We supply robot arms to builders of drinks kiosks and cafe counters, who fit them into their own machines.
We need a six-axis barista arm that works beside people, moves paper cups between dispensers and shows guests a face.

1. 4,000 arms a year. Many will go out with other tools, so the cup gripper and the face must come off and leave a complete arm.
2. Payload 5 kg at the tool flange, on top of the gripper. Reach 850 mm. Every joint turns at 180°/s, and the base makes a full turn each way.
3. Tool face to ISO 9409-1-50-4-M6. Repeatability ±0.1 mm.
4. Cups are 65 to 72 mm across where held and weigh up to 0.35 kg full. The arm must know that it holds one.
5. Cups stand 180 mm behind the dispenser's front, in an opening 150 mm wide.
6. It must feel a push of 25 N at the cup.
7. If power fails, the arm must not fall, yet a person must be able to push it away without tools.
8. We supply the tablet: 260 x 174 x 8.5 mm, 0.53 kg. It must turn with the arm, and be fitted on site without opening the arm.
9. The arm meets IP54. Gripper and face are only wiped.
10. No cable may hang along the arm between foot and tool flange.
11. Our control cabinet gives 48 V, 570 W at most, a data bus and two separate stop contacts.
12. It stands on a column 250 mm across with eight M8 threads on a 192 mm circle.
13. At most 30 kg complete, for two people to lift.
14. A faulty joint must be changed in the kiosk with hand tools.
15. The maker should have a general machine shop, sheet metal, welding, finishing and electronics assembly, and suppliers for castings, forgings, mouldings, pressings, extrusions, springs, gears, bearings and motors.

# The design

**What the stretched arm asks**

1. The worst case is the arm held out level. The last two wrist lengths, square to each other, then add at most 141 mm, so the flange is 425 + 392.2 + 141 = 958 mm from the shoulder axis. The payload asks 5 × 9.81 × 0.958 = 47 N m, the 1.2 kg gripper about 12, and the links about 61 (an estimate). The shoulder needs about 120 N m.

2. The same sum gives about 54 N m at the elbow, 11 at wrist 1 and 8 at wrist 2. Wrist 3 carries only what lies off its axis. The base is upright and only accelerates.

**Links that pass each other**

3. Upper arm and forearm lie side by side, in planes 131.2 mm apart. Their tubes clear each other by 131.2 - 43 - 37.5 = 50.7 mm. A forearm in a fork would be stiffer, but the fork would stop it early.

4. There are two joint sizes: large for base, shoulder and elbow, small for the wrists. One size throughout would be simpler, but a large gear and motor weigh 1.98 kg against 0.53. Three of them at 0.82 m or more would add at least 35 N m, and the shoulder would need over 150.

**One joint, hollow throughout**

5. Each joint has a frameless motor and a strain wave gear of ratio 101. A planetary gear with 3 arc minutes of play would let the flange move 0.8 mm, which ±0.1 mm rules out. At 180°/s the motor runs at 3,030 rpm and gives 39 V, under the 48 V supply.

6. A large motor at 9.9 A gives 9.9 × 0.15 × 101 = 150 N m. With a fifth lost in the gear, 120 N m last.

| Axis | Needs | Lasting / peak | Gear, average / peak |
|---|---|---|---|
| Base | acceleration | 120 / 150 N m | 140 / 204 N m |
| Shoulder | 120 N m | 120 / 150 | 140 / 204 |
| Elbow | 54 | 120 / 150 | 140 / 204 |
| Wrists 1, 2 | 11, 8 | 14 / 28 | 14 / 36 |
| Wrist 3 | load off its axis | 14 / 28 | 14 / 36 |

Crossed roller bearings carry the tilt. Their supplier must confirm the capacity.

7. A cable tube, fast to the output, runs back through the motor shaft, so wires never touch a part at motor speed. They take the joint's turn as twist over 128 mm (98 in a wrist): 360 / 0.128 = 2,810° a metre, of the 2,990 that AWG22 bears. Wires outside would snag.

8. An optical encoder on the motor gives the angle. A magnetic ring on the output only tells which motor turn it is.

**Not falling, yet giving way**

9. A spring drops a pin between the arms of a star on the motor shaft when power goes. The star sits in a friction clutch set to slip at 1.75 N m, which is 177 N m at a large joint, or 1.5 times the need. The base bears no weight and slips at 1.25 N m, or 126 N m at the joint. A wrist slips at 31 N m. A rigid lock would hold too, but nobody could push the arm off a trapped person.

**Housings, tubes and seams**

10. Housings are cast in A356 with sand cores, since the branch is wider inside than at its mouth, an undercut that a cutter could hardly reach. At 12,000 of each joint size a year, permanent moulds suit them.

11. The upper tube is 86 x 5 mm and the forearm tube 75 x 3, both 6061-T6. At 150 N m their bored ends see 7 and 15 MPa. Keyed end pieces are bonded in.

12. Large seams have 30° teeth, one wider so that they mate one way, and a V-clamp with two M5. A bolt circle would need a flange outside the 116 mm barrel, or a hand inside it. Wrist seams have eight radial M3. At 28 N m each carries 28 / (8 × 0.032) = 109 N.

13. The foot stands on a 220 mm steel plate that takes the column's eight screws.

**Feeling and holding a cup**

14. The tool flange hangs on four gauged spokes. Motor current alone would hide a light push behind gear friction.

15. Two racks on size 7 ball guides share one pinion of 5 mm pitch radius. The 0.2 N m motor could give 0.2 / 0.005 / 2 = 20 N a finger, and half its current gives 10. A 0.35 kg cup then needs a friction of 3.4 / 20 = 0.17. The grip loads a guide with 10 × 0.228 = 2.3 N m of its 7.8.

16. The cup's axis is 269 mm from the flange and 206 mm ahead of the controller's front, so only the fingers, with pads, sensor and its lead, enter the dispenser. Silicone pads have a vee at the tips. A side-looking sensor sees the cup there, and the motor's current limit confirms the grip.

**A face that turns with the base**

17. A tube hood slips over the base joint. Its 45° edge sits astride the branch, which sets height and heading, and set screws hold it. Screws into the housing would break the seal, and a post on the counter would not turn. The tablet's lead hangs slack beside the foot, 580 mm long from boom to counter.

**Wiring**

18. Three AWG22 cores a pole carry 10 A to the elbow, 3.3 A a core. Fewer, then thinner cores go on to the wrists, each stretch fused. One stop contact feeds brakes and gate drivers, the other blocks the drive signals.

**Making**

- Cast and machined: housings, elbow piece.
- Turned, some then milled: base, collars, tubes, shafts, output flanges, bearing plates, sensing flange.
- Milled: gripper body, cover, fingers, racks and their teeth. Hobbed: the pinion's teeth.
- Forged and turned: clamps. Stamped: stars, friction washers.
- Laser cut: pedestal plate, back plate, shelf, lids. Sawn and welded: hood, boom, post.
- Moulded: polypropylene caps, rubber rings, pads. Die cut: foam seals.
- Bought: motors, gears, bearings, seals, encoders, solenoids, ball guides, gear motor, controller, cup sensor.

**Assembly and service**

1. Fit seal, stator, rotor and bearing plate in each housing, then gear and output from the front.
2. Stack the clutch from the rear and set its torque, lower in the base joint, which gets a label. Fit encoders and board, and zero the joint on the bench.
3. Bolt the foot to its plate. Clamp on the large joints and links, then screw on the wrists. Thread and plug the wires seam by seam as the arm grows; in the wrists, push their crimped contacts into the plugs after threading.
4. Plug the tool board's loop, screw on the sensing flange, and close the caps.
5. On site, fit hood, tablet and the tested gripper.

**Check against the brief**

Safety-rated limits of travel, speed and force and a proven stop circuit aren't in the model below yet, and hold up its release.

- Removable tools: met, gripper and hood come off by screws. Volume: processes chosen for 4,000 a year, not costed. Maker: met by the processes above, except die-cut foam, which needs its own supplier.
- Payload: not shown yet. Within the 850 mm reach it takes about 114 of 120 N m, but the links' share and the gear's loss are estimates: the links must be weighed and the loss measured before release. At full stretch the shoulder has nothing to spare, and wrist 1 lets the load's centre lie only some 60 mm beyond the flange. The bearings are to be confirmed.
- Reach: met, 958 mm. Speed: met by voltage for each joint alone, to be tested under load. Missed when shoulder and elbow lift a full load together: 570 W then allow at most 0.84 × 180 = 151°/s. Question to the buyer: is that enough, or can the cabinet give more? The base socket, good for 12 A or 576 W, would then have to grow too. Base turn: within the joint's range, but the wires' twist is only 6% under its limit. Their life is to be tested, and so is the tablet's lead, which winds round the foot.
- Tool face: met in bolt circle, pilot, recess and pin hole. The hole is reamed to H7, since 6.03 mm would be about 0.02 mm over. The adapter's dowel is ground to h6 and slides in it, where a common m6 dowel could jam. Repeatability: to be tested.
- Cups: 80 mm between open pads for 72 mm cups, met. Holding and detection: to be tested. A dropped cup gives no signal of its own, so the gripper's controller passes on the sensor's state while it grips.
- Dispenser: met, 206 mm deep for 180; the fingers stay within 63 mm of the centre, of 75.
- Push of 25 N: to be tested. With 5 kg aboard a range of 50 N would be too small. The sensor must reach (5 + 1.2) × 9.81 + 25 = 86 N, so it is set to 100 N, at a coarser resolution. A sideways push at the cup, 285 mm from the spokes, gives 25 × 0.285 = 7.1 N m. The load, centred 60 mm beyond the flange, adds 49 × 0.076 = 3.7 N m, and the gripper, centred at most 100 mm beyond it, 11.8 × 0.116 = 1.4. That makes 12.2 N m, and the range is 15. Two spokes, 26 mm from the axis, carry it with 12.2 / 0.052 = 235 N each. A spoke is 6 mm long, so 235 × 3 = 705 N mm bend its 3.9 x 4 mm section: 68 MPa, where 6061-T6 bears 240.
- Power failure: the torque holds an arm at rest, 177 against 120 N m. A joint first sags up to 120 / 101 = 1.2°, or 20 mm at the flange from the shoulder alone. Before gear friction, pushing the stretched arm sideways takes 126 / 0.958 = 132 N, where the shoulder's setting would ask for 185; lifting it loaded takes about 310 N. To be tested. The base joint must be labelled for the base only (the label isn't in the model yet): at the shoulder its 126 N m would barely bear the 120 needed, and could let the arm fall. Its lower setting also lengthens a stop without power. At full speed the stretched, loaded arm and its motor hold about 75 J (an estimate), and turn on by 75 / 126 = 0.6 rad, or 34°, instead of 24°. This too is to be tested. On the way down, the shoulder has only 177 - 120 = 57 N m left to stop that arm, which could sink on by up to 75 / 57 = 1.3 rad, or 75°. That is a fall, so a safety-rated limit must slow a loaded descent; its speed is still to be worked out.
- Tablet: fit, turning and fitting on site met. The hood's hold in a sudden stop is to be tested.
- IP54: to be tested. The hood is no seal; the cap under it is.
- No cable along the arm: met for the arm's own wires. The tablet's lead hangs beside the foot. Question to the buyer: may it? Inside, it would mean opening the arm.
- Cabinet: met for voltage, bus and stop contacts. Power: the shoulder alone needs about 470 W before electrical losses. Shoulder and elbow both lifting at full speed would need 680 W, so the controller must reckon the joints' power from current and speed, and slow them to keep the arm within 570 W. Fully loaded, the two together then reach at most 570 / 680 = 84% of full speed, and electrical losses take a little more.
- Column: met, a 220 mm plate on 250, with eight 9 mm holes on 192. Mass: met, 27.0 of 30 kg, estimated.
- Joint change: met, keys open clamps and wrist screws, and the wires unplug. The wrists' wires must be threaded without plugs, and bare ones would have to be crimped in the kiosk. So they come with contacts crimped on, which are pushed into the plugs after threading.

Weak spots that stay open: about 32 N on a fingertip reaches the ball guide's limit, so the controller must stop the arm below that. A joint forced more than half a turn while off must be referenced again. Its encoders can't show this, and a whole turn looks the same from outside, so it needs a turn counter that works without power, which isn't in the model yet.

Missed, and not accepted: safe work beside people. The arm's joints have no hard stops, and links can meet, so the controller limits travel. A hand could be crushed there, so these limits must be safety-rated and leave room for it; their angles are still to be worked out. Where the tubes pass each other, 50.7 mm is too little for a fist at any elbow angle, so there a safety-rated limit must also keep the elbow's force within ISO/TS 15066; the torque that this allows is still to be worked out. The stop circuit's performance level is still to be worked out. It must be proved to ISO 13849-1 before an arm runs beside people.

design.py (build123d, millimetres) builds the pieces and their assembly, and ends with product, the parts list, where each made piece names the folder of its shop programs. Its other words: bodies: what moves as one, the first standing still; joins: how the copies of a body hold; joints: a tree, each at 0 in the pose drawn; stops: copies that meet at the end of a range; couples: gears, screws, belts and cables; springs: their two ends; order: each copy with the way it comes from, and how far; show: about six seconds of the product at work; stands: false if it is held, hung or bolted down; mounted: what a wall, door or bench holds; yearly: how many are made in a year; spec: the ratings, loads, sizes and flows of such a product; drives: what moves each axis; tools: tool points with their payload; harnesses: wires and cables with their ends, holds and runs, cut to length. Part 1 of 4:

FILE: design.py
"""Six-axis collaborative arm (5 kg, 850 mm) fitted out as a barista: cup gripper, face display and pedestal plate."""
from functools import cache
from itertools import accumulate
from math import acos, cos, pi, radians, sin, sqrt, tan
from types import SimpleNamespace as Sizes

from build123d import *


# ---- Links
SHOULDER_HEIGHT, SHOULDER_OFFSET, UPPER_ARM, ELBOW_OFFSET, FOREARM = 162.5, 137.8, 425, 131.2, 392.2
WRIST_1, WRIST_2, WRIST_3 = 126.7, 99.7, 99.6
RATIO = 101  # 200 teeth on the held flexspline, 202 on the turning ring

# ---- Pose
BASE_HEADING, TURN = 110, 206  # the ways that the base's socket and the shoulder point
LEAN, DIP = 16, 38.5  # upper arm back from upright, forearm below level
YAW, ROLL = -9.5, 45  # wrists 2 and 3

# ---- Joint modules. The axis is Z with the cap up and the output down; the branch leaves along X at z = 0.
LARGE = Sizes(
    name="Large", r=58, wall=3.5, out=70.4, front=-62.7, branch=67.4, drop=0, blend=(2.5, 16),
    rim=38, slant=22, crown=64, tilt=10, edge=10,  # the slanted rim and the cap's top, on the axis
    posts={45: 35, 135: 25, 225: 25, 315: 35}, post_r=47, cap_screw=12, cap_grip=4.6,  # angle: how far the cap's standoff rises over the bearing plate
    gear_r=55, pitch_r=31.75, ring_r=42.5, race_r=44, roller=2.4, screw=4, screws=12, bolt_r=51, flange_bolt_r=35.5,  # size 25 gear
    flange_back=-59, flange_floor=-65, ring_back=-46, race_front=-54, hat=-30, seat=-27, gear_screw=35, flange_screw=25,
    pilot_ring=(63, 1), seat_ring=(91, 1.5),  # O-rings: bore and cord
    boss_r=25, seal=(40, 5), nose_seal=(25, 32, 4), bearing=(30, 42, 7), tube_bearing=(17, 23, 4), front_bearing=-30, floor=-21, web=7,
    stator_r=42.5, gap_r=31.5, rotor_r=25.5, stack=(-13.5, 9.5), winding=5.5, lead_r=36.5, deck=18, plate=21, plate_key=195,
    cam_r=14, cam_fit=0.015, shaft_bore=21.5, tube=(18, 15), washer=(28, 37), shaft_end=27, star=(19, 23.5), catch_angle=180,
    clutch_spring=(3, 0.5, 2.3), bearing_spring=(3, 0.5, 2.5), tracks=(13.5, 19.5),  # springs: waves, strip, free height; the middle of each encoder's tracks
    circlip=(29, 2.3, 1.5),  # snap ring SW 30: its groove's diameter, its width and thickness
    board_r=52, board_screws=(38.5, 4, 30), board_dowels=(38.5, 2, 165),  # radius, count and first angle
    way_r=44, grommet=(12, 2.7), twist=(-77, 51),  # grommet: hole, bore for the supply; twist: the heights at which the wires are gripped
    sockets={"J1": (8, -23, 270), "J2": (-13, 11, 0), "J3": (27, -11, 0), "J4": (29, 4, 90), "J5": (16, 38, 0), "J6": (-7, -23, 270)})
SMALL = Sizes(
    name="Small", r=38, wall=3, out=46.3, front=-41.1, branch=46.4, drop=0, blend=(4, 9.5),
    rim=26, slant=20, crown=57, tilt=0, edge=9,
    posts={45: 35, 180: 35, 315: 35}, post_r=29.5, cap_screw=6, cap_grip=2,
    gear_r=35, pitch_r=17.8, ring_r=25, race_r=27, roller=2, screw=3, screws=8, bolt_r=32, flange_bolt_r=22,  # size 14 gear
    flange_back=-41.2, flange_floor=-46.5, ring_back=-32.2, race_front=-37.6, hat=-23, seat=-20.5, gear_screw=25, flange_screw=20,
    pilot_ring=(35, 1), seat_ring=(56, 1),
    boss_r=16, seal=(26, 4), nose_seal=(15, 21, 3), bearing=(20, 27, 4), tube_bearing=(10, 15, 4), front_bearing=-23, floor=-17.5, web=6,
    stator_r=25, gap_r=17.5, rotor_r=13, stack=(-12.5, 1.5), winding=4, lead_r=21.3, deck=8, plate=16.5, plate_key=135,
    cam_r=8.5, cam_fit=0.01, shaft_bore=12, tube=(11, 8), washer=(19, 25), shaft_end=18, star=(13, 19.5), catch_angle=240,
    clutch_spring=(3, 0.3, 1.85), bearing_spring=(3, 0.3, 2), tracks=(11.2, 16.3),
    circlip=(19.2, 1.75, 1.2),  # snap ring SW 20
    board_r=33.5, board_screws=(25, 3, 26), board_dowels=(29.5, 2, 112),
    way_r=27, grommet=(9.5, 2), twist=(-53, 45),
    sockets={"J1": (11.5, -20.8, 0), "J2": (-11.4, 7.5, 0), "J3": (23.5, -10.8, 0), "J4": (13.2, -9.5, 0), "J5": (10, 25, 0)})
# Wrist 2 has the small module's inside in a longer housing with a longer branch.
LONG = Sizes(**{**vars(SMALL), "branch": WRIST_1 - SMALL.out, "drop": round(WRIST_2 - SMALL.branch - SMALL.out)})
CAST_STOCK, CAST_FILLET, SLEEVE_WALL, POST_BOSS = 1, 2, 3.2, 9
STATOR_BOND, BEARING_BOND = 0.025, 0.012  # bond lines, on the radius
JOURNAL_FIT, SLIP_FIT = 0.003, 0.005  # k5 under the motor's bearings, and the play of what is pushed on by hand; on the radius
CIRCLIP_PLAY, CIRCLIP_GAP = 0.1, 3  # its groove is so much wider than a circlip; the gap between its ends
BOARD_LIFT, BOARD_T, LEAD_NOTCH, POST_SINK = 14, 1.6, 6, (6.5, 5)  # a wrist's cap standoffs are sunk in its thick bearing plate
BOARD_STUD, BOARD_DOWEL, PLATE_DOWEL, DOWEL_DEPTH, POST_NOTCH = 5, (3, 20), (3, 8), 4, 7  # the cap's standoffs pass the board in notches, without touching it
GEAR_PILOT, GLAND = 3.3, (1.4, 0.75)  # height of the output flange's pilot; width and depth of an O-ring's groove, in cords
SUPPLY_Y, BUS_Y, BUS_BORE = -1.4, 1.8, 1.7  # the two bores of a grommet, guide or grip
GROMMET_LIP, GRIP_T, GRIP_PLUG, GRIP_PRESS = (1.1, 1.2), 3, 6, 0.15  # the lip's overhang and thickness; a grip's floor, and its plug in the cable tube
WASHER_T, LINING_T, STAR_T, STAR_ARMS, WAVE_T, SHAFT_FLAT = 0.5, 0.5, 1.5, 3, 1.2, 0.9  # brake stack
NUT_T, NUT_WALL, NUT_THREAD, FINE_PITCH, CLUTCH_SET, CLUTCH_THREAD, NUT_NOTCH = 2, 1.25, 2.7, 0.5, 0.4, 3.4, (3, 1)  # ring nuts; the clutch's can be set so far each way
HUB_T, HUB_SCREW, TUBE_FLAT, READER = 3, (2, 4), 0.4, (5, 5, 0.9)  # the hub of the motor's code disc, the flat under the output's ring, the reading chips
MAGNET_W, MAGNET_T, MAGNET_GAP, DISC_W, DISC_GAP = 6.8, 1.8, 0.4, 2.6, 1.75  # the output's magnet ring and the motor's code disc, and the air to their chips
CATCH_COLLAR, CATCH_COLLAR_H, CATCH_STROKE, CATCH_GAP = 9, 3, 3.5, 2.8
CATCH_BUSH, CATCH_SEAT, CATCH_D = (5, 8, 8), 7.98, 4.96  # DIN 179 bush, its hole, and the tail that slides in it
CATCH_HEAD, CATCH_EYE, CATCH_EYE_Z, LINK_PIN = (3.5, 5), 2, 5.5, (1, 6)
PLUNGER_D, PLUNGER_MOUTH, PLUNGER_Z, LINK_Z = 6, 4.5, CATCH_COLLAR_H + 1, CATCH_EYE_Z + (CATCH_EYE - LINK_PIN[0]) / 2
SOLENOID_D, SOLENOID_H, SOLENOID_NOSE, SOLENOID_TAGS = 13, 14, 10, 8.5
CATCH_SPRING = Sizes(wire=0.4, outer=7.6, coils=4, free=13.5, fitted=BOARD_LIFT - NUT_T - CATCH_STROKE - CATCH_COLLAR_H)
CAP_WALL, CAP_TAPER, CAP_BEAD, CAP_NOTCH = 2, 3, 1.7, 7.5
CAP_PANEL = (17, 36, 0.6)  # the raised field on the back of a wrist's cap: width, top, height
GASKET_T, GASKET_GAP, FOAM_T, FOAM_GAP = 3, 2, 1, 0.7  # each seal free and squeezed

# ---- Connections. The seam is at z = 0; the flange with the teeth or the spigot comes from +z.
FOREARM_CLAMP_R, ELBOW_REACH = 48, 71
LIP_IN, NECK_IN, BORE_IN = 12, 15.5, 22  # lip, neck and bore, inward from the outside
LIP_T, FLANK, CLAMP_ROOM, CLAMP_W, CLAMP_GAP = 2.5, 30, 6.6, 11.8, 1.2
LIP_ROOT = LIP_T + (NECK_IN - LIP_IN) * tan(radians(FLANK))
CLAMP_SCREW_IN, CLAMP_SEAT, CLAMP_RECESS = 7.3, 8, 9
TOOTH_W, ODD_TOOTH_W, TOOTH_H, SEAM_RELIEF = 9, 11, 1.2, 0.3  # tips and lands stand clear by the relief, so that only the flanks bear
POCKET_H = TOOTH_H + SEAM_RELIEF
TEETH = {LARGE.r: 16, FOREARM_CLAMP_R: 12}
BAND_SEAT, BAND_T, WIDE_BAND, NARROW_BAND = 1.2, 1.4, 13, 8
BAND_GRIP, BAND_PRESS = 0.2, 0.35  # a flat ring is so much under its seat, and too wide at each edge
SPIGOT_R, SPIGOT_DEPTH, SLEEVE_END, WRIST_SCREWS, WRIST_HEAD, WRIST_SCREW_R = 32, 4.7, 3.6, 8, 5.5, 36.6
WEAR_T = 1  # a wear ring floats clear of sleeve and clamp: only the flat ring's rubber edge holds it against the housing
KEY_PIN, KEY_PROUD, KEY_HOLE, KEYWAY_DEPTH, KEYWAY_ROUND = (3, 6), 1, 6.5, 1.5, 0.75  # a pin stands out of each spigot and enters a keyway
KEY_TIGHT, KEY_FREE, SEAM_KEY_Z, LAP_KEY_Z, LAP_KEYWAY = KEY_PIN[0] - 0.02, KEY_PIN[0] + 0.02, 1.8, 2.5, 4.5

# ---- Foot and tubes
PLATE_D, PLATE_T, PLATE_BOLTS, PLATE_SINK = 220, 12, 192, (15, 8.3)
BASE_R, BASE_BAND, BASE_CONE, BASE_BOLTS, BASE_FLOOR, BASE_ROOT, BASE_ROUND, BASE_VEE = 74.5, 22, 82, 132, 23, 58.5, 8.5, 55
BASE_TOP = SHOULDER_HEIGHT - LARGE.out
BASE_ROOM, BASE_PINS, BASE_SOCKET_Z = (55, 50, 78), 126, 13
BASE_PIN_HOLE, BASE_PIN_SLOT, BASE_PIN_DEPTH = 8.03, 10, 10
UPPER_TUBE_D, FOREARM_TUBE_D = 86, 75
TUBE_WALL = {UPPER_TUBE_D: 5, FOREARM_TUBE_D: 3}
UPPER_FLARE, FOREARM_FLARE, COLLAR_LAND, COLLAR_LAP = 30, 25, 10.5, 20
COLLAR_NECK, COLLAR_BLEND, COLLAR_ROUND = 3, 6, 2  # the flare is blended into the tube, and rounded at its rim
ELBOW_RISE = ELBOW_OFFSET - LARGE.out

# ---- Sensing flange. Its face is at z = 0 and looks up; the tool socket is on +x.
FLANGE_R, PILOT_D, PILOT_H, RECESS_D, TOOL_BOLTS, FLANGE_T, TOOL_THREAD = 37.5, 63, 6.5, 31.5, 50, 11.5, 8  # ISO 9409-1-50-4-M6
SENSOR_SEAM, TOOL_SOCKET_Z, SOCKET_FLAT = SMALL.out - WRIST_3, -34, (-43, -27)  # the socket stands on a milled flat
SENSOR_BORE_R, SENSOR_FLOOR, HUB_R, HUB_BOLT_R, SPOKE_R, SPOKE_SLOT = 30, -18, 22.5, 19.3, 26, 6
SPOKE_T, HUB_DOWEL = 4, (-18, 0)
TOOL_BOARD_R, TOOL_BOARD_LIFT, TOOL_POST_R = 28.5, 6, 18.5
TOOL_SOCKETS = {"J1": (-18, 10, 90), "J2": (11, 5, 90), "J3": (1, 10.5, 180), "J4": (-1, -10.5, 0)}

# ---- Gripper. Z points at the cup, Y up; the origin is on the flange's face, level with the pinion.
ADAPTER_D, ADAPTER_T, ADAPTER_SEAT, BACK_PLATE_T, GRIPPER_DROP = 78, 8, 5.6, 4, 6.5
COUPLING_SCREWS = [(-22, 23), (22, 23), (35.1, -7), (-35.1, 7)]  # about the flange's axis, beside the body
BODY_W, BODY_H, BODY_BACK, BODY_FRONT, COVER_T = 64, 48, ADAPTER_T + BACK_PLATE_T, 49, 7
BODY_SCREWS, BACK_PLATE_SINK, BODY_DOWELS, BODY_DOWEL = (44, 34), WRIST_HEAD + 0.4, [(13, 17), (-13, -17)], (3, 12)
BACK_PLATE_DOWEL_HOLE = BODY_DOWEL[0] + 0.2  # the dowels place the body on the adapter, and pass the plate between them with room
COVER_ROOM, COVER_SCREWS, COVER_THREAD, COVER_DOWEL = 5.2, (59.5, 38), 5.7, (2, 6)
MOTOR_D, MOTOR_BACK, MOTOR_FACE, MOTOR_SCREWS, MOTOR_ROOM = 22, 3, 36, 17, (50, 23)
CHANNEL, CHANNEL_ROUND, CHANNEL_FLOOR, RAIL_LAND = (55, 44.8), 2.8, 38, 1
RAIL, RAIL_HOLES, RAIL_SEAT, RAIL_THREAD = (48, 7, 4.8), (-15, 0, 15), 2.5, 6.2  # size 7 miniature ball guide
CARRIAGE, CARRIAGE_LIFT, CARRIAGE_HOLES, CARRIAGE_THREAD = (31, 17, 8), 1.5, (13, 12), 2.8  # its long carriage
GEAR_MODULE, PINION_TEETH = 0.5, 20
PINION_R, PINION_W, PINION_BORE, PINION_FLAT, PINION_BACKLASH = GEAR_MODULE * PINION_TEETH / 2, 4, 4.04, 0.5, 0.08
RACK_X, RACK_Y, RACK_T, RACK_HOLE = (-8, 21), (PINION_R - GEAR_MODULE, 22), 5.7, 2.2
RACK_Z = (CHANNEL_FLOOR + CARRIAGE[2], CHANNEL_FLOOR + CARRIAGE[2] + RACK_T)
PINION_BACK = RACK_Z[0] + 0.6  # the pinion runs over the carriages and under the heads of the racks' screws
POST_X, POST_Y, POST_W, JAW_STROKE = (-7, 27), 13.5, 7, 16
FINGER_ROOT, FINGER_KNEE, FINGER_TIP, BLADE_X, BLADE_H, ROOT_Y = 60, 132, 288, (46, 56), 12, (2.5, 22.5)
FINGER_HEEL, FINGER_SCREWS, FINGER_SEAT = -8, (-2, 22), 77
PAD, PAD_Z, CUP_Z, CUP_TAPER = (146, 10, 5.3), 214, 269, 5.5  # the pad and its middle; the axis of a held cup, at the fingertips
PAD_VEE = (5, 16, 4)  # from the vee's middle to the end of its floor and to its crest; its depth
EYE_Z, EYE_SCREWS, EYE_SEAT = FINGER_TIP - 2, (-4, -12), 5  # the cup sensor's front
EYE, EYE_NOSE, LENS_D, LENS_Z, LENS_SINK = (7, 9, 16), (5, 10), 3, 6, 1  # its case, its nose, and the lens in the nose's side
BOX, BOX_Z, BOX_SCREWS, BOX_SCREW_Z, SHELF_T = (31, 29, 48), 38, 20, 24, 3
GRIPPER_SOCKET = (-4, 25)  # y and z, on the left side
PLUG_RISE, PLUG_REACH = 11.3, 22

# ---- Face display, in the base joint's frame
HOOD_D, HOOD_WALL, HOOD_TOP, HOOD_LOW, HOOD_CUT, HOOD_SLANT, LID_T, LID_ROUND = 136, 6, 75, -52, -2, 45, 3, 1.5
SADDLE_ARC, SADDLE_Z = 70, (-50, -26)  # the pad inside the hood, under the boom
HOOD_SCREWS = [(side * angle, z) for angle, z in ((75, 26), (105, 26), (113, -6)) for side in (1, -1)]  # angle and z: two opposed pairs clamp, the low pair steadies
BOOM_D, BOOM_WALL, BOOM_Z, BOOM_END = 55, 2, -16, -360
POST_D, POST_AT, POST_FOOT, POST_TOP, NECK_D, NECK_H = 54, -321, 8, 56, 14, 7
TABLET, SCREEN, FACE_YAW, USB_Z, CAMERA_Z = (260, 8.5, 174), (217, 136), -4, 25, 76
LEAD_D, LEAD_BORE, LEAD_HOLE, LEAD_IN_Z, LEAD_OUT_X, BOOM_WINDOW = 3.5, 12, 16, 25, -90, 36  # the tablet's lead goes into the post, and out under the boom
JAW, JAW_GROOVE, SPINE_W, SPINE_T, SPINE_SCREWS, SPINE_SCREW_Z = (38, 22, 14), 5, 32, 5, 18, 6.5
JAW_PAD, JAW_PAD_GAP, JAW_Y = (36, 8, 2), 1.4, 3  # the groove lies forward of the jaw's middle

CAP_HEADS = {2: (3.8, 1.5), 3: (5.5, 2.5), 4: (7, 3), 5: (8.5, 4), 6: (10, 5), 8: (13, 6)}  # ISO 4762: head, key
SET_SCREW_KEYS = {2: 0.9, 5: 2.5}
CLEARANCE = {2: 2.4, 3: 3.4, 4: 4.5, 5: 5.5, 6: 6.6, 8: 9}
CUT = Mode.SUBTRACT
FLIP, ALONG_X = Rot(180, 0, 0), Rot(0, 90, 0)


# ---------------------------------------------------------------- Shared features
def polar(r, angle):
    return r * cos(radians(angle)), r * sin(radians(angle))


def circle_of(r, count, start=0):
    return [polar(r, start + 360 * k / count) for k in range(count)]


def corners(width, height, x=0, y=0):
    return [(x + a * width / 2, y + b * height / 2) for a in (-1, 1) for b in (-1, 1)]


def half_section(points):
    """The (radius, z) outline of a turned shape; a third number rounds that corner."""
    with BuildSketch(Plane.XZ) as section:
        with BuildLine():
            Polyline(*[point[:2] for point in points], close=True)
        make_face()
        for r, z, corner in [point for point in points if len(point) == 3]:
            fillet(section.vertices().sort_by_distance((r, z))[0], corner)
    return section.sketch


def band(inner, outer, low, high, edge=0):
    """The (radius, z) corners of a plain ring, its outer edges broken by edge."""
    side = [(outer - edge, low), (outer, low + edge), (outer, high - edge), (outer - edge, high)] if edge else [(outer, low), (outer, high)]
    return [(inner, low), *side, (inner, high)]


def discs(places, d, z=0, plane=Plane.XY):
    """Circles of diameter d at height z: holes, bosses and pins start from these."""
    with BuildSketch(plane.offset(z)) as pattern:
        with Locations(*places):
            Circle(d / 2)
    return pattern.sketch


def slanted(z, angle):
    """The plane through z on the axis that rises toward +x."""
    return Plane(Pos(0, 0, z) * Rot(0, -angle, 0))


def make_turned(points):
    with BuildPart() as piece:
        revolve(half_section(points), Axis.Z)
    return piece.part


def lip(r, side):
    """From the seam over the lip and its neck to the shoulder; side is 1 above the seam, where the lands between the teeth lie back, and -1 below."""
    points = [(r - LIP_IN, SEAM_RELIEF if side > 0 else 0), (r - LIP_IN, LIP_T), (r - NECK_IN, LIP_ROOT), (r - NECK_IN, CLAMP_ROOM)]
    return [(x, side * z) for x, z in points]


def tooth_widths(r):
    """Angle and width of each tooth: one is wider, so that the flanges mate one way only."""
    return [(360 * k / TEETH[r], TOOTH_W if k else ODD_TOOTH_W) for k in range(TEETH[r])]


@cache
def teeth(r, height, inner, outer):
    """Teeth with 30 degree flanks that hang below the seam; a little deeper, they are the pockets."""
    with BuildPart() as crown:
        for angle, width in tooth_widths(r):
            with BuildSketch(Plane.YZ.rotated((0, 0, angle)).offset(inner - 1)):
                tip = width / 2 - height / tan(radians(FLANK))
                Polygon((-width / 2, SEAM_RELIEF), (-width / 2, 0), (-tip, -height), (tip, -height), (width / 2, 0), (width / 2, SEAM_RELIEF), align=None)
        extrude(amount=outer - inner + 2)
        revolve(half_section(band(inner, outer, -height - 1, 1)), Axis.Z, mode=Mode.INTERSECT)
    return crown.part


def pockets(r):
    return teeth(r, POCKET_H, r - BORE_IN - 1, r - LIP_IN + 1)


def wrist_screw_places():
    return [Rot(0, 0, (k + 0.5) * 360 / WRIST_SCREWS) * Pos(WRIST_SCREW_R, 0, 0) * ALONG_X for k in range(WRIST_SCREWS)]


def sleeve_section(bore, back):
    """The end that takes a small output flange, and the seat of its flat ring."""
    seat = SMALL.r - BAND_SEAT
    return [(bore, back), (seat, back), (seat, SLEEVE_END), (SPIGOT_R + 0.5, SLEEVE_END), (SPIGOT_R, SLEEVE_END - 0.5), (SPIGOT_R, -SPIGOT_DEPTH), (bore, -SPIGOT_DEPTH)]


@cache
def wrist_holes(tapped):
    """Eight radial holes: tapped M3 in a spigot, countersunk in a sleeve."""
    head, clear = WRIST_HEAD / 2, CLEARANCE[3] / 2
    hole = make_turned(band(0, 1.5, -11, 0) if tapped else [(0, -6), (clear, -6), (clear, clear - head), (head + 0.5, 0.5), (0, 0.5)])
    with BuildPart() as holes:
        with Locations(*wrist_screw_places()):
            add(hole)
    return holes.part


def key_place(r, z, angle=0):
    """The inner end of the pin that stands out of a spigot of radius r."""
    return Rot(0, 0, angle) * Pos(r + KEY_PROUD - KEY_PIN[1], 0, z) * ALONG_X


def key_hole(place):
    return place * make_turned(band(0, KEY_TIGHT / 2, KEY_PIN[1] - KEY_PROUD - KEY_HOLE, KEY_PIN[1]))


def keyway(r, low, high):
    """In a bore of radius r, on +x."""
    with BuildPart() as slot:
        with BuildSketch(Plane.XY.offset(low)):
            with Locations((r, 0)):
                RectangleRounded(2 * KEYWAY_DEPTH, KEY_FREE, KEYWAY_ROUND)
        extrude(amount=high - low)
    return slot.part


SEAM_KEY = key_place(SPIGOT_R, SEAM_KEY_Z)


# ---------------------------------------------------------------- Housings
def branch_end(j):
    return Pos(j.branch, 0, 0) * ALONG_X


def branch_shoulder(j):
    return j.branch - (CLAMP_ROOM if j is LARGE else NARROW_BAND / 2)


def post_places(j):
    return [polar(j.post_r, angle) for angle in j.posts]


def plate_key_place(j):
    return polar(j.post_r, j.plate_key)


def gear_bolts(j):
    return circle_of(j.bolt_r, j.screws, 0 if j is LARGE else 180 / j.screws)


def flange_bolts(j):
    return circle_of(j.flange_bolt_r, j.screws)


def seal_back(j):
    return j.front_bearing - WAVE_T - 1.5


def crotch_blend(j):
    """The blend between barrel and branch: tight in the crotch, wide and fading toward the sides."""
    least, growth = j.blend
    with BuildPart() as blend:
        for angle in range(-84, 85, 12):
            y = (j.r - 0.2) * sin(radians(angle))
            x, z = sqrt(j.r**2 - y**2), -(j.r - 0.2) * cos(radians(angle))
            leg = least + growth * sin(radians(angle)) ** 2
            sunk = 0.06 / cos(radians(angle)) + 0.02 * leg + 3 * (angle / 84) ** 8
            with BuildSketch(Plane.XZ.offset(-y)):
                with BuildLine():
                    Bezier((x + leg, z + sunk), (x, z), (x - sunk, z - leg))
                    Polyline((x - sunk, z - leg), (x - sunk - 4, z + sunk + 4), (x + leg, z + sunk))
                make_face()
        loft()
    return blend.part


def housing_skin(j):
    """Barrel and branch as one solid."""
    blend = crotch_blend(j)
    with BuildPart() as skin:
        add([blend, blend.mirror(Plane.XY)])
        split(bisect_by=slanted(j.rim - 1.6, j.slant), keep=Keep.BOTTOM)  # the cap's bead goes over the rim
        split(bisect_by=Plane.XY.offset(j.front - j.drop), keep=Keep.TOP)
        extrude(discs([(0, 0)], 2 * j.r, j.front - j.drop), amount=3 * j.r)
        extrude(discs([(0, 0)], 2 * j.r - 0.4, plane=Plane(ALONG_X)), amount=branch_shoulder(j))
        split(bisect_by=slanted(j.rim, j.slant), keep=Keep.BOTTOM)
    return skin.part


def housing_room(j):
    """What the sand core leaves: gear room, motor room, the wire way round the motor sleeve, and the branch"""
    far, inside, sleeve = 2 * j.r, j.r - j.wall, j.stator_r + SLEEVE_WALL
    deck, seat, nose = j.deck + CAST_STOCK, j.seat - CAST_STOCK, seal_back(j) - j.seal[1] - CAST_STOCK
    eye, gear, boss = j.bearing[1] / 2 - 3.5, j.gear_r - CAST_STOCK, j.boss_r + CAST_STOCK
    mouth, end = (j.r - BORE_IN, branch_shoulder(j) - 4.5) if j is LARGE else (SPIGOT_R - 2, j.branch - SPIGOT_DEPTH - 4.5)
    with BuildPart() as branch:
        revolve(ALONG_X * half_section([(0, 0), (inside - 0.4, 0), (inside - 0.4, end - 2), (inside - 2.4, end), (mouth, end), (mouth, j.branch + j.r), (0, j.branch + j.r)]), Axis.X)
        revolve(Pos(0, 0, -j.drop) * half_section([(0, -far), (j.r, -far), (j.r, j.seat + j.web), (inside - 1, j.seat + j.web), (inside - 1, far), (0, far)]), Axis.Z, mode=CUT)
    with BuildPart() as barrel:
        revolve(half_section([(0, -far), (gear, -far), (gear, seat, CAST_FILLET), (boss, seat, CAST_FILLET), (boss, nose), (eye, nose), (eye, j.floor), (j.stator_r - 1.2, j.floor, CAST_FILLET),
                              (j.stator_r - 1.2, deck), (sleeve, deck), (sleeve, j.seat + j.web, CAST_FILLET), (inside, j.seat + j.web, CAST_FILLET), (inside, far), (0, far)]), Axis.Z)
        with BuildSketch(Plane.XY.offset(deck)):  # a rib under each standoff and the plate's dowel; those away from the branch run on to the wall
            for angle in (*j.posts, j.plate_key):
                start, stop = j.stator_r + 1, j.post_r if cos(radians(angle)) > 0 else j.r
                with Locations(Rot(0, 0, angle) * Pos((start + stop) / 2, 0)):
                    Rectangle(stop - start, POST_BOSS - 1)
            with Locations(*post_places(j)):
                Circle((POST_BOSS - 1) / 2)
        extrude(amount=j.seat + j.web - deck, mode=CUT)
    with BuildPart() as room:
        add([Pos(0, 0, -j.drop) * barrel.part, branch.part])
    return room.part


def make_housing(j):
    inner = Plane.XY.offset(-j.drop)
    seal, race, nose, stator = j.seal[0] / 2, j.bearing[1] / 2, seal_back(j) - j.seal[1], j.stator_r + STATOR_BOND
    with BuildPart() as housing:
        add(housing_skin(j))
        add(housing_room(j), mode=CUT)
        # Seats of gear, seal, bearing and stator, and the deck of the bearing plate
        revolve(Pos(0, 0, -j.drop) * half_section([
            (0, j.front), (j.gear_r + 0.5, j.front), (j.gear_r, j.front + 0.5), (j.gear_r, j.seat), (j.boss_r, j.seat), (j.boss_r, nose),
            (seal + 0.5, nose), (seal, nose + 0.5), (seal, seal_back(j)), (race - 2.5, seal_back(j)), (race - 2.5, j.front_bearing - WAVE_T), (race, j.front_bearing - WAVE_T),
            (race, j.floor - 0.5), (race + 0.5, j.floor), (race + 0.5, j.stack[0]), (stator, j.stack[0]), (stator, j.deck - 0.5), (stator + 0.5, j.deck),
            (j.r - j.wall - 0.6, j.deck), (j.r - j.wall - 0.6, j.deck + 2), (0, j.deck + 2)]), Axis.Z, mode=CUT)
        extrude(discs(gear_bolts(j), j.screw, j.seat, inner), amount=j.web + 1, mode=CUT)
        extrude(discs(post_places(j), 3, j.deck, inner), amount=-7, mode=CUT)
        extrude(discs([plate_key_place(j)], KEY_TIGHT, j.deck, inner), amount=-DOWEL_DEPTH - 1, mode=CUT)
        if j is LARGE:
            revolve(branch_end(j) * half_section([(j.r - BORE_IN, 0), *lip(j.r, -1), (j.r - BORE_IN, -CLAMP_ROOM)]), Axis.X)
            add(branch_end(j) * pockets(j.r), mode=CUT)
        else:
            extrude(discs([(0, 0)], 2 * SPIGOT_R, plane=Plane(branch_end(j))), amount=-SPIGOT_DEPTH, mode=CUT)
            revolve(branch_end(j) * half_section(sleeve_section(SPIGOT_R - 1, -SPIGOT_DEPTH - 1)), Axis.X)
            add(branch_end(j) * wrist_holes(False), mode=CUT)
            add(branch_end(j) * keyway(SPIGOT_R, 0, SLEEVE_END), mode=CUT)
    return housing.part


def cap_seats(j):
    """Angle of each cap screw and the top of its standoff."""
    return [(angle, j.plate + rise) for angle, rise in j.posts.items()]


def cap_cone(j, inset):
    slope, low, high = tan(radians(CAP_TAPER)), -10, j.crown + 25
    shift = j.r * slope * tan(radians(j.slant))  # keeps the cone centred on the slanted rim
    r = j.r + 0.3 - inset
    with BuildPart() as cone:
        with Locations((shift, 0, (low + high) / 2)):
            Cone(r + (j.rim - low) * slope, r - (high - j.rim) * slope, high - low)
    return cone.part


def cap_panel(j):
    width, top, height = CAP_PANEL
    with BuildPart() as panel:
        with BuildSketch():
            with Locations((-j.r, 0)):
                Rectangle(j.r, width + 1)
        extrude(amount=top, taper=1)
        add(cap_cone(j, -height), mode=Mode.INTERSECT)
    return panel.part


def cap_dome(j, inset):
    """The cap's outside (inset 0) or inside, running on below the rim, with a notch at each screw."""
    with BuildPart() as dome:
        add(cap_cone(j, inset))
        split(bisect_by=slanted(j.crown - inset, j.tilt), keep=Keep.BOTTOM)
        fillet(dome.faces().sort_by(Axis.Z)[-1].edges(), j.edge - inset)
        for angle, top in cap_seats(j):
            with BuildSketch(Plane.XY.offset(top + j.cap_grip - inset)):
                with Locations(Rot(0, 0, angle) * Pos(j.post_r + 10, 0)):
                    SlotCenterToCenter(20, CAP_NOTCH + 2 * inset)
            extrude(amount=25, taper=-3, mode=CUT)
    return dome.part


def cap_outside(j):
    with BuildPart() as outside:
        add(cap_dome(j, 0))
        if j is not LARGE:
            add(cap_panel(j))
        split(bisect_by=slanted(j.rim + 2, j.slant), keep=Keep.TOP)
        for z, r in ((-1.3, j.r + CAP_BEAD), (2.6, j.r + CAP_BEAD - 0.15), (3.4, j.r + CAP_BEAD - 0.9)):  # the bead round the rim
            with BuildSketch(slanted(j.rim + z, j.slant)):
                Ellipse(r / cos(radians(j.slant)), r)
        loft(ruled=True)
    return outside.part


def cap_inside(j):
    with BuildPart() as inside:
        add(cap_dome(j, CAP_WALL))
        split(bisect_by=slanted(j.rim, j.slant), keep=Keep.TOP)
        for z, r in ((-3, j.r + 0.45), (GASKET_GAP, j.r + 0.3)):  # the rebate that goes over the housing
            with BuildSketch(slanted(j.rim + z, j.slant)):
                Ellipse(r / cos(radians(j.slant)), r)
        loft(ruled=True)
        if j.cap_grip > CAP_WALL:  # bosses reach down to the standoffs
            for angle, top in cap_seats(j):
                extrude(discs([polar(j.post_r, angle)], CAP_NOTCH, top), amount=j.cap_grip, taper=-1.5, mode=CUT)
    return inside.part


def cap_holes(j):
    with BuildPart() as holes:
        for angle, top in cap_seats(j):
            extrude(discs([polar(j.post_r, angle)], CLEARANCE[3], top), amount=j.cap_grip)
    return holes.part


def make_cap(j):
    with BuildPart() as cap:
        add(cap_outside(j))
        add(cap_inside(j), mode=CUT)
        add(cap_holes(j), mode=CUT)
    return cap.part


def make_gasket(j):
    with BuildPart() as gasket:
        with BuildSketch():
            for r, mode in ((j.r, Mode.ADD), (j.r - j.wall - 0.1, CUT)):
                Ellipse(r / cos(radians(j.slant)), r, mode=mode)
        extrude(amount=GASKET_T)
    return gasket.part


# ---------------------------------------------------------------- Inside a joint: made pieces
def cam_back(j):
    return j.ring_back + 0.5


def cam_front(j):
    return hub_face(j) + 1.2


def brake_levels(j):
    """Undersides of washer, lining, star, lining, washer, wave spring, setting nut and the motor's encoder ring."""
    return list(accumulate((j.plate + 0.3, WASHER_T, LINING_T, STAR_T, LINING_T, WASHER_T, WAVE_T, NUT_T + CLUTCH_SET)))


def track_level(j, gap):
    """The face of an encoder ring that runs so far under its chip."""
    return j.plate + BOARD_LIFT - READER[2] - gap


def shaft_top(j):
    return brake_levels(j)[-1] + HUB_T


def tube_mouth(j):
    return j.flange_floor - 1.2


def tube_top(j):
    return track_level(j, MAGNET_GAP) - 0.5


def tube_bearing_level(j):
    return j.plate + 1


def ring_foot(j):
    """Where the output's encoder ring stands on the tube's bearing."""
    return tube_bearing_level(j) + j.tube_bearing[2]


def hub_face(j):
    """The output flange's face toward the gear."""
    return j.flange_back + GEAR_PILOT


def gland(ring):
    """Width and depth of a groove that squeezes this O-ring by a quarter, and is three quarters full."""
    return [cords * ring[1] for cords in GLAND]


def pilot_r(j):
    return j.pilot_ring[0] / 2 + gland(j.pilot_ring)[1]


def pilot_ring_level(j):
    return j.flange_back + GEAR_PILOT / 2


def catch_place(j):
    return polar(j.star[1] + CATCH_GAP, j.catch_angle)


def circlip_level(j):
    """The back of the motor's rear bearing."""
    return j.stack[1] + 2 + j.bearing[2]


def motor_shaft_section(j):
    """The rear bearing lies between a shoulder and a circlip, and takes the wave generator's thrust both ways."""
    bore, nose, cam, journal, brake = j.shaft_bore / 2, j.nose_seal[0] / 2, j.cam_r + j.cam_fit, j.bearing[0] / 2 + JOURNAL_FIT, j.washer[0] / 2
    shoulder, rotor, pilot, race = j.bearing[0] / 2 + 1.3, j.rotor_r - 0.02, j.shaft_end / 2, j.tube_bearing[1] / 2 + SLIP_FIT
    tip, front, end, floor = hub_face(j) - j.nose_seal[2] + 0.5, cam_front(j), shaft_top(j), tube_bearing_level(j) - 0.3
    (low, high), (clutch, *_, ring) = j.stack, brake_levels(j)
    groove, near, far = j.circlip[0] / 2, circlip_level(j) - CIRCLIP_PLAY, circlip_level(j) + j.circlip[2]
    return [(bore, tip), (nose - 0.4, tip), (nose, tip + 0.6), (nose, front), (cam - 0.4, front), (cam, front + 0.7), (cam, cam_back(j)), (journal - 0.4, cam_back(j)), (journal, cam_back(j) + 1),
            (journal, j.front_bearing + j.bearing[2]), (shoulder, j.front_bearing + j.bearing[2]), (shoulder, low - 2), (rotor + 1.5, low - 2), (rotor + 1.5, low),
            (rotor, low), (rotor, high - 0.5), (rotor - 0.5, high), (shoulder, high), (shoulder, high + 2), (journal, high + 2), (journal, near), (groove, near), (groove, far), (journal, far),
            (journal, clutch - 0.5), (journal - 0.15, clutch), (brake, clutch), (brake, ring), (pilot, ring), (pilot, end - 0.3), (pilot - 0.3, end),
            (race + 0.3, end), (race, end - 0.3), (race, floor), (bore, floor)]


def make_motor_shaft(j):
    """Two flats drive the clutch's washers, and take the set screw of the encoder's hub."""
    with BuildPart() as shaft:
        revolve(half_section(motor_shaft_section(j)), Axis.Z)
        with BuildSketch(Plane.XY.offset(brake_levels(j)[0])):
            with PolarLocations(j.washer[0] / 2, 2):
                Rectangle(2 * SHAFT_FLAT, j.washer[0])
        extrude(amount=BOARD_LIFT, mode=CUT)
    return shaft.part


def make_friction_washer(j):
    bore, outside = j.washer
    with BuildPart() as washer:
        with BuildSketch() as hole:
            Circle(bore / 2 + 0.05)
            Rectangle(bore - 2 * SHAFT_FLAT + 0.1, outside, mode=Mode.INTERSECT)
        extrude(discs([(0, 0)], outside), amount=WASHER_T)
        extrude(hole.sketch, amount=WASHER_T, mode=CUT)
    return washer.part


def clutch_nut_section(j):
    return band(j.washer[0] / 2, j.washer[1] / 2 + NUT_NOTCH[1], 0, NUT_T)


def nut_notches(j):
    return circle_of((j.washer[1] + NUT_NOTCH[0]) / 2, 4)


def make_clutch_nut(j):
    """It squeezes the wave spring, and is turned by a hook spanner until the clutch slips at its torque."""
    with BuildPart() as nut:
        revolve(half_section(clutch_nut_section(j)), Axis.Z)
        extrude(discs(nut_notches(j), NUT_NOTCH[0]), amount=NUT_T, mode=CUT)
    return nut.part


def output_flange_section(j):
    """The pilot centres the gear's ring and is sealed in it, the pocket takes the seal on the motor shaft's nose, and the cable tube is bonded in the hub."""
    hub, pilot, seal, face, root = j.tube[0] / 2 + 0.025, pilot_r(j) - 0.02, j.nose_seal[1] / 2, hub_face(j), j.pilot_ring[0] / 2
    low, high = (pilot_ring_level(j) + side * gland(j.pilot_ring)[0] / 2 for side in (-1, 1))
    back = [(pilot, j.flange_back), (pilot, low), (root, low), (root, high), (pilot, high), (pilot, face - 0.3), (pilot - 0.3, face),
            (seal + 0.4, face), (seal, face - 0.4), (seal, face - j.nose_seal[2]), (hub, face - j.nose_seal[2]), (hub, j.flange_floor + 0.4), (hub + 0.4, j.flange_floor)]
    if j is LARGE:
        well = j.r - NECK_IN - 3
        return [*back, (well, j.flange_floor), (well, SEAM_RELIEF - j.out), *[(r, z - j.out) for r, z in lip(j.r, 1)[:-1]], (j.r - NECK_IN, j.flange_back)]
    well, spigot, face = j.flange_bolt_r - 5, SPIGOT_R - 0.02, -j.out - SPIGOT_DEPTH
    return [*back, (well, j.flange_floor), (well, face), (spigot - 0.5, face), (spigot, face + 0.5), (spigot, j.flange_back)]


def make_output_flange(j):
    with BuildPart() as flange:
        revolve(half_section(output_flange_section(j)), Axis.Z)
        extrude(discs(flange_bolts(j), CLEARANCE[j.screw], j.flange_floor), amount=j.flange_back - j.flange_floor, mode=CUT)
        if j is LARGE:
            add(Pos(0, 0, -j.out) * teeth(j.r, TOOTH_H, j.r - NECK_IN - 3, j.r - LIP_IN))
        else:
            extrude(discs(flange_bolts(j), 6, j.flange_floor), amount=-SPIGOT_DEPTH, mode=CUT)
            add(Pos(0, 0, -j.out) * wrist_holes(True), mode=CUT)
            add(key_hole(Pos(0, 0, -j.out) * SEAM_KEY), mode=CUT)
    return flange.part


def cable_tube_section(j):
    """Its far end runs in a bearing inside the motor shaft; a nut clamps that bearing and the output's encoder ring against the shoulder."""
    outer, inner, seat, low, step, high = j.tube[0] / 2, j.tube[1] / 2, j.tube_bearing[0] / 2, tube_mouth(j), tube_bearing_level(j), tube_top(j)
    return [(inner + 1.2, low), (outer + 1.5, low), (outer + 1.5, j.flange_floor), (outer, j.flange_floor), (outer, step), (seat, step), (seat, high - 0.3), (seat - 0.3, high),
            (inner + 0.4, high), (inner, high - 0.8), (inner, low + 1.6), (inner + 0.4, low + 0.5)]


def make_cable_tube(j):
    """A flat clocks the output's encoder ring."""
    with BuildPart() as tube:
        revolve(half_section(cable_tube_section(j)), Axis.Z)
        with Locations((j.tube_bearing[0] / 2, 0, ring_foot(j))):
            Box(2 * TUBE_FLAT, j.tube[0], BOARD_LIFT, align=(Align.CENTER, Align.CENTER, Align.MIN), mode=CUT)
    return tube.part


def bearing_plate_section(j):
    race, low, outer, spigot = j.bearing[1] / 2 + BEARING_BOND, j.stack[1] + 2, j.post_r + 4, j.stator_r + STATOR_BOND - SLIP_FIT
    boss = j.gap_r if j is LARGE else race + 3  # a large joint's boss also holds the catch's bush
    eye = race - (2 if j is LARGE else 1.3)  # clear of the shaft's circlip
    return [(race + 0.4, low), (boss, low), (boss, j.deck - 1.5), (spigot - 0.3, j.deck - 1.5), (spigot, j.deck - 1.2), (spigot, j.deck), (outer, j.deck), (outer, j.plate),
            (eye, j.plate), (eye, low + j.bearing[2]), (race, low + j.bearing[2]), (race, low + 0.4)]


def make_bearing_plate(j):
    with BuildPart() as plate:
        revolve(half_section(bearing_plate_section(j)), Axis.Z)
        with BuildSketch(Plane.XY.offset(j.plate)):
            with Locations((j.stator_r + 2, 0)):  # a flat lets the arm's wires by
                Rectangle(j.r, 2 * j.r, align=(Align.MIN, Align.CENTER))
            with Locations((0, j.lead_r + j.r / 2)):  # a notch for the motor's leads
                SlotCenterToCenter(j.r, LEAD_NOTCH, rotation=90)
            with Locations(*post_places(j)):
                Circle(CLEARANCE[3] / 2)
            with Locations(catch_place(j)):
                Circle(CATCH_SEAT / 2)
            with PolarLocations(j.post_r + 4, 1, j.plate_key):  # the housing's dowel clocks the plate
                SlotCenterToCenter(9, KEY_FREE)
        extrude(amount=j.stack[1] - j.plate, mode=CUT)
        extrude(discs(circle_of(*j.board_screws), 3, j.plate), amount=-BOARD_STUD - 1, mode=CUT)
        extrude(discs(circle_of(*j.board_dowels), KEY_TIGHT, j.plate), amount=-DOWEL_DEPTH - 1, mode=CUT)
        if j is not LARGE:
            extrude(discs(post_places(j), POST_SINK[0], j.plate), amount=-POST_SINK[1], mode=CUT)
    return plate.part

def make_brake_star(j):
    """Three arms leave the catch 90 degrees between them: 4.9 ms at full speed, where it needs 4 to fall through the star."""
    root, tip = j.star
    with BuildPart() as star:
        with BuildSketch() as outline:
            Circle(root)
            with PolarLocations(tip / 2, STAR_ARMS, 90):
                Rectangle(tip + 1, root / 3)
            Circle(tip, mode=Mode.INTERSECT)
            fillet([v for v in outline.vertices() if abs(v.Y) > 0.1], 0.8)
            Circle(j.washer[0] / 2 + 0.05, mode=CUT)
        extrude(amount=STAR_T)
    return star.part


def catch_pin_section():
    """Only the tail is guided, by its bush; the collar drops between the star's arms."""
    tail, collar, head, low, high = CATCH_D / 2, CATCH_COLLAR / 2, CATCH_HEAD[0] / 2, -CATCH_BUSH[2] - 1, CATCH_COLLAR_H + CATCH_HEAD[1]
    return [(0, low), (tail - 0.3, low), (tail, low + 0.3), (tail, 0), (collar, 0), (collar, CATCH_COLLAR_H), (head, CATCH_COLLAR_H), (head, high - 0.3), (head - 0.3, high), (0, high)]


def make_catch_pin():
    """Its head hangs on the plunger's cross pin with 0.5 mm of play all round, so the solenoid needn't be in line with the bush."""
    with BuildPart() as pin:
        revolve(half_section(catch_pin_section()), Axis.Z)
        extrude(discs([(0, CATCH_EYE_Z)], CATCH_EYE, plane=Plane.YZ), amount=CATCH_HEAD[0], both=True, mode=CUT)
    return pin.part


def make_catch_spring():
    return make_turned(band(CATCH_SPRING.outer / 2 - CATCH_SPRING.wire, CATCH_SPRING.outer / 2, 0, CATCH_SPRING.fitted))


def make_drive_board(j):
    with BuildPart() as board:
        with BuildSketch():
            Circle(j.board_r)
            with Locations((0, j.lead_r + j.r / 2)):
                SlotCenterToCenter(j.r, LEAD_NOTCH, rotation=90, mode=CUT)
            with Locations((0, 0), (j.way_r, 0)):
                Circle(j.grommet[0] / 2, mode=CUT)
            with Locations(catch_place(j)):
                Circle(SOLENOID_NOSE / 2 + 0.1, mode=CUT)
            for angle in j.posts:
                with PolarLocations(j.post_r + POST_NOTCH / 2, 1, angle):
                    SlotCenterToCenter(POST_NOTCH, POST_NOTCH, mode=CUT)
            with Locations(*circle_of(*j.board_screws)):
                Circle(1.6, mode=CUT)
            hole, slot = circle_of(*j.board_dowels)  # two dowels place the encoders' chips on their tracks
            with Locations(hole):
                Circle(KEY_FREE / 2, mode=CUT)
            with Locations(slot):
                SlotCenterToCenter(0.6, KEY_FREE, rotation=j.board_dowels[2], mode=CUT)
        extrude(amount=BOARD_T)
    return board.part


def wire_bores(j):
    """One for the supply and one for the bus, each a little under its bundle."""
    with BuildSketch() as bores:
        for y, d in ((SUPPLY_Y, j.grommet[1]), (BUS_Y, BUS_BORE)):
            with Locations((0, y)):
                Circle(d / 2)
    return bores.sketch


def make_wire_guide(j):
    """A rubber chimney, buttoned into the board, that holds the wires on the axis just under the cap. Like the grip, it is slit down one side to take them"""
    hole, (over, thick), low, top = j.grommet[0] / 2, GROMMET_LIP, j.plate + BOARD_LIFT, j.twist[1]
    high, room = low + BOARD_T, 0.7 * hole
    with BuildPart() as guide:
        revolve(half_section([(room, low - thick), (hole, low - thick), (hole + over / 2, low - thick / 2), (hole + over / 2, low), (hole, low), (hole, high), (hole + over, high), (hole + over, high + thick),
                              (hole + 0.3, high + 2 * thick), (hole - 0.3, top + GRIP_T, 0.8), (0, top + GRIP_T), (0, top), (room - 0.2, top)]), Axis.Z)
        extrude(Pos(0, 0, top) * wire_bores(j), amount=GRIP_T, mode=CUT)
    return guide.part


def make_wire_grip(j):
    """A rubber thimble, pushed into the cable tube's mouth, that holds the wires on the axis at the output. They twist between it and the guide, and bend nowhere."""
    bore, mouth, floor = j.tube[1] / 2, tube_mouth(j), j.twist[0]
    plug, room = bore + GRIP_PRESS, 0.76 * bore
    with BuildPart() as grip:
        revolve(half_section([(0, floor - GRIP_T), (bore + 0.5, floor - GRIP_T, 0.8), (bore + 1, mouth - 2.5), (bore + 2, mouth - 1.5), (bore + 2, mouth), (plug, mouth),
                              (plug, mouth + GRIP_PLUG - 1), (bore - 0.2, mouth + GRIP_PLUG), (room + 0.1, mouth + GRIP_PLUG), (room - 0.1, floor), (0, floor)]), Axis.Z)
        extrude(Pos(0, 0, floor) * wire_bores(j), amount=-GRIP_T, mode=CUT)
    return grip.part


def wear_ring_section(j):
    return band((j.r - NECK_IN if j is LARGE else SPIGOT_R) + 0.15, j.r - 0.1, 0, WEAR_T)


def make_wear_ring(j):
    return make_turned(wear_ring_section(j))


# ---------------------------------------------------------------- Inside a joint: bought units
def make_flexspline(j):
    """Hat form, with a groove in its brim for the O-ring that seals it on the housing; the fine teeth are drawn as a smooth band."""
    wall, rim, front, (width, depth), groove = 0.5, j.race_r, hub_face(j) + 0.7, gland(j.seat_ring), sum(j.seat_ring) / 2
    with BuildPart() as hat:
        revolve(half_section([(j.pitch_r - wall, front), (j.pitch_r, front), (j.pitch_r, j.hat - 0.7), (j.pitch_r + 1, j.hat + 0.3), (rim, j.hat + 0.3), (rim, j.hat), (j.gear_r - SLIP_FIT, j.hat),
                              (j.gear_r - SLIP_FIT, j.seat - 0.4), (j.gear_r - 0.4, j.seat), (rim, j.seat), (rim, j.hat + 0.8), (j.pitch_r + 0.8, j.hat + 0.8), (j.pitch_r - wall, j.hat - 0.5)]), Axis.Z)
        revolve(half_section(band(groove - width / 2, groove + width / 2, j.seat - depth, j.seat)), Axis.Z, mode=CUT)
        extrude(discs(gear_bolts(j), CLEARANCE[j.screw], j.hat), amount=j.seat - j.hat, mode=CUT)
    return hat.part


def make_circular_spline(j):
    bore, pilot, floor = j.pitch_r + 0.15, pilot_r(j), hub_face(j) + 0.3
    with BuildPart() as ring:
        revolve(half_section([(pilot + 0.3, j.flange_back), (j.ring_r, j.flange_back), (j.ring_r, j.ring_back), (bore, j.ring_back), (bore, floor), (pilot, floor), (pilot, j.flange_back + 0.8)]), Axis.Z)
        extrude(discs(flange_bolts(j), CLEARANCE[j.screw], j.flange_back), amount=j.ring_back - j.flange_back, mode=CUT)
    return ring.part


def make_o_ring(bore, cord):
    with BuildPart() as ring:
        Torus((bore + cord) / 2, cord / 2)
    return ring.part


def make_wave_generator(j):
    """The cam in its thin ball bearing; its ellipse of a few tenths isn't drawn."""
    ball, balls_r, front = 0.14 * j.pitch_r, 0.82 * j.pitch_r, cam_front(j)
    with BuildPart() as cam:
        revolve(half_section(band(j.cam_r, j.pitch_r - 0.65, front, cam_back(j), 0.3)), Axis.Z)
        revolve(half_section(band(balls_r - ball / 2, balls_r + ball / 2, front, front + 1)), Axis.Z, mode=CUT)
        extrude(discs(circle_of(balls_r, 23), 0.9 * ball, front + 0.3), amount=1)
    return cam.part


def roller_track(j, shift):
    middle = (j.ring_back + j.hat) / 2
    return [(j.race_r + shift, middle - j.roller), (j.race_r + shift + j.roller, middle), (j.race_r + shift, middle + j.roller)]


def make_output_bearing_outer(j):
    with BuildPart() as ring:
        revolve(half_section([*band(j.race_r + 0.1, j.gear_r - SLIP_FIT, j.race_front, j.hat, 0.4), *roller_track(j, 0.1)[::-1]]), Axis.Z)
        extrude(discs(gear_bolts(j), CLEARANCE[j.screw], j.race_front), amount=j.hat - j.race_front, mode=CUT)
    return ring.part


def make_output_bearing_inner(j):
    """The crossed rollers are drawn as one ridge on this ring."""
    bore, back = j.pitch_r + 0.9, j.hat - 0.7
    with BuildPart() as ring:
        revolve(half_section([(bore, j.ring_back), (j.race_r, j.ring_back), *roller_track(j, 0), (j.race_r, back), (bore, back)]), Axis.Z)
        extrude(discs(flange_bolts(j), j.screw, j.ring_back), amount=2.5 * j.screw, mode=CUT)
    return ring.part


def ball_track(size, shift):
    bore, outer, width = size
    middle, ball = bore / 2 + 0.15 * (outer - bore) + shift, (outer - bore) / 7
    return [(middle, 0), (middle, width / 2 - ball), (middle + ball, width / 2), (middle, width / 2 + ball), (middle, width)]


def make_bearing_inner(size):
    """The balls are drawn as one ridge on this ring."""
    bore, _, width = size
    return make_turned([(bore / 2, 0), *ball_track(size, 0), (bore / 2, width)])


def make_bearing_outer(size):
    bore, outer, width = size
    with BuildPart() as ring:
        revolve(half_section([*band(0, outer / 2, 0, width, 0.2)[1:-1], *ball_track(size, 0.05)[::-1]]), Axis.Z)
        for z in (0, width):  # the shields lie back
            revolve(half_section(band(bore / 2, outer / 2 - (outer - bore) / 8, z - 0.3, z + 0.3)), Axis.Z, mode=CUT)
    return ring.part


def make_circlip(j):
    """Of flat wire and without lugs, so that it clears the thin bearing's outer ring."""
    groove, width, thickness = j.circlip
    with BuildPart() as ring:
        with BuildSketch():
            Circle(groove / 2 + width)
            Circle(groove / 2, mode=CUT)
            Rectangle(groove, CIRCLIP_GAP, align=(Align.MIN, Align.CENTER), mode=CUT)
        extrude(amount=thickness)
    return ring.part


def make_shaft_seal(size):
    """The lip's open side, toward the grease, is at z = 0."""
    shaft, outer, width = size[0] / 2, size[1] / 2, size[2]
    return make_turned([(outer - 1, 0), (outer, 0), (outer, width - 0.4), (outer - 0.4, width), (shaft + 0.8, width), (shaft - 0.25, 1.2), (shaft + 0.6, 0.5), (shaft + 1.6, 0.5), (shaft + 1.6, width - 1), (outer - 1, width - 1)])


def make_stator(j):
    """Eighteen teeth with their shoes inside a yoke."""
    with BuildPart() as stack:
        with BuildSketch():
            Circle(j.stator_r)
            Circle(j.stator_r - 2, mode=CUT)
            with PolarLocations((j.gap_r + j.stator_r) / 2, 18):
                Rectangle(j.stator_r - j.gap_r - 1, 0.13 * j.gap_r)
            with PolarLocations(j.gap_r + 0.3, 18):
                Rectangle(1, 0.29 * j.gap_r)
            Circle(j.gap_r, mode=CUT)
        extrude(amount=j.stack[1] - j.stack[0])
    return stack.part


def make_windings(j):
    """A coil round each tooth, joined by a potted ring from which the leads rise."""
    length, inner, outer = j.stack[1] - j.stack[0], j.gap_r + 0.8, j.stator_r - 2.4
    with BuildPart() as coil:
        with BuildSketch(Plane.YZ.offset(inner)):
            with Locations((0, length / 2 - 0.25)):
                RectangleRounded(0.32 * j.gap_r, length + 2 * j.winding - 0.5, 0.1 * j.gap_r)
            with Locations((0, length / 2)):
                Rectangle(0.13 * j.gap_r, length, mode=CUT)
        extrude(amount=outer - inner)
    with BuildPart() as windings:
        with PolarLocations(0, 18):
            add(coil.part)
        revolve(half_section(band(inner + 0.5, outer - 0.2, length + j.winding - 1, length + j.winding)), Axis.Z)
    return windings.part


def make_rotor(j):
    """Sixteen magnets on a steel yoke."""
    with BuildPart() as rotor:
        with BuildSketch():
            Circle(j.gap_r - 0.6)
            with PolarLocations(j.gap_r - 0.6, 16):
                Rectangle(4, 1.2, mode=CUT)
            Circle(j.rotor_r, mode=CUT)
        extrude(amount=j.stack[1] - j.stack[0])
    return rotor.part


def make_wave_washer(inner, outer, waves, strip):
    """Drawn 0.15 into each of the faces that it presses on."""
    height = (WAVE_T + 0.3 - strip) / 2
    with BuildPart() as wave:
        for phase in range(0, 361, 45):
            with BuildSketch(Plane.XZ.rotated((0, 0, phase / waves))):
                with Locations(((inner + outer) / 2, WAVE_T / 2 + height * cos(radians(phase)))):
                    Rectangle(outer - inner, strip)
        loft()
    with BuildPart() as washer:
        with PolarLocations(0, waves):
            add(wave.part)
    return washer.part


def make_clutch_spring(j):
    return make_wave_washer(j.washer[0] / 2 + 0.2, j.washer[1] / 2, *j.clutch_spring[:2])


def make_bearing_spring(j):
    return make_wave_washer(j.bearing[1] / 2 - 2, j.bearing[1] / 2 - 0.2, *j.bearing_spring[:2])


def make_clutch_lining(j):
    return make_turned(band(j.washer[0] / 2 + 0.2, j.washer[1] / 2, 0, LINING_T))


def make_slotted_nut(d):
    with BuildPart() as nut:
        revolve(half_section(band(d / 2, d / 2 + NUT_WALL, 0, NUT_T, 0.2)), Axis.Z)
        with Locations((0, 0, NUT_T)):
            Box(2 * d, 1.5, 1, mode=CUT)
    return nut.part


def hub_screw_place(j):
    """The outer end of the set screw that bears on one of the motor shaft's flats."""
    return Pos(SHAFT_FLAT - j.washer[0] / 2 - HUB_SCREW[1], 0, shaft_top(j) - HUB_T / 2) * Rot(0, -90, 0)


def make_motor_encoder_ring(j):
    """A reflective code disc on an aluminium hub, which sits on the shaft's shoulder: it has no field to upset the magnet ring inside it."""
    bore, low, face = j.shaft_end / 2 + SLIP_FIT, brake_levels(j)[-1], track_level(j, DISC_GAP)
    inner, outer = j.tracks[1] - DISC_W / 2, j.tracks[1] + DISC_W / 2
    with BuildPart() as ring:
        revolve(half_section([(bore, low), (outer, low), (outer, face), (inner, face), (inner, low + HUB_T), (bore, low + HUB_T)]), Axis.Z)
        extrude(discs([(0, low + HUB_T / 2)], HUB_SCREW[0], plane=Plane.YZ), amount=-outer, mode=CUT)
    return ring.part


def make_output_encoder_ring(j):
    """Its long hub stands on the inner ring of the tube's bearing; the bore has a flat."""
    bore, hub, low, face = j.tube_bearing[0] / 2 + SLIP_FIT, j.tube_bearing[1] / 2 - 0.4, ring_foot(j), track_level(j, MAGNET_GAP)
    rim, recess, seat = j.tracks[0] + MAGNET_W / 2, bore + NUT_WALL + 0.2, tube_top(j) - NUT_T
    with BuildPart() as ring:
        revolve(half_section([(bore, low), (bore + 0.7, low), (hub, low + 1.5), (hub, face - MAGNET_T), (rim, face - MAGNET_T), (rim, face), (recess, face), (recess, seat), (bore, seat)]), Axis.Z)
        with BuildSketch(Plane.XY.offset(seat)):
            Circle(bore + 0.3)
            split(bisect_by=Plane.YZ.offset(bore - TUBE_FLAT + 0.01))
        extrude(amount=low + 1 - seat)
    return ring.part


def make_encoder_reader():
    with BuildPart() as chip:
        Box(*READER, align=(Align.CENTER, Align.CENTER, Align.MAX))
    return chip.part


def make_catch_bush():
    bore, outside, length = CATCH_BUSH
    return make_turned(band(bore / 2, outside / 2, -length, 0, 0.3))


def make_brake_solenoid():
    """Its threaded nose goes through the board to a nut, and its two tags lie on their pads; drawn switched on."""
    bore, nose, can, low = PLUNGER_D / 2 + 0.05, SOLENOID_NOSE / 2, SOLENOID_D / 2, -BOARD_T - NUT_T
    with BuildPart() as solenoid:
        revolve(half_section([(bore, low), (nose, low), (nose, 0), (can, 0), (can, SOLENOID_H - 0.5), (can - 0.5, SOLENOID_H),
                              (0, SOLENOID_H), (0, SOLENOID_H - 4), (bore, SOLENOID_H - 4)]), Axis.Z)
        with BuildSketch():
            with Locations((-1, SOLENOID_TAGS - 1), (1, SOLENOID_TAGS - 1)):
                Rectangle(0.8, 3)
        extrude(amount=0.6)
    return solenoid.part
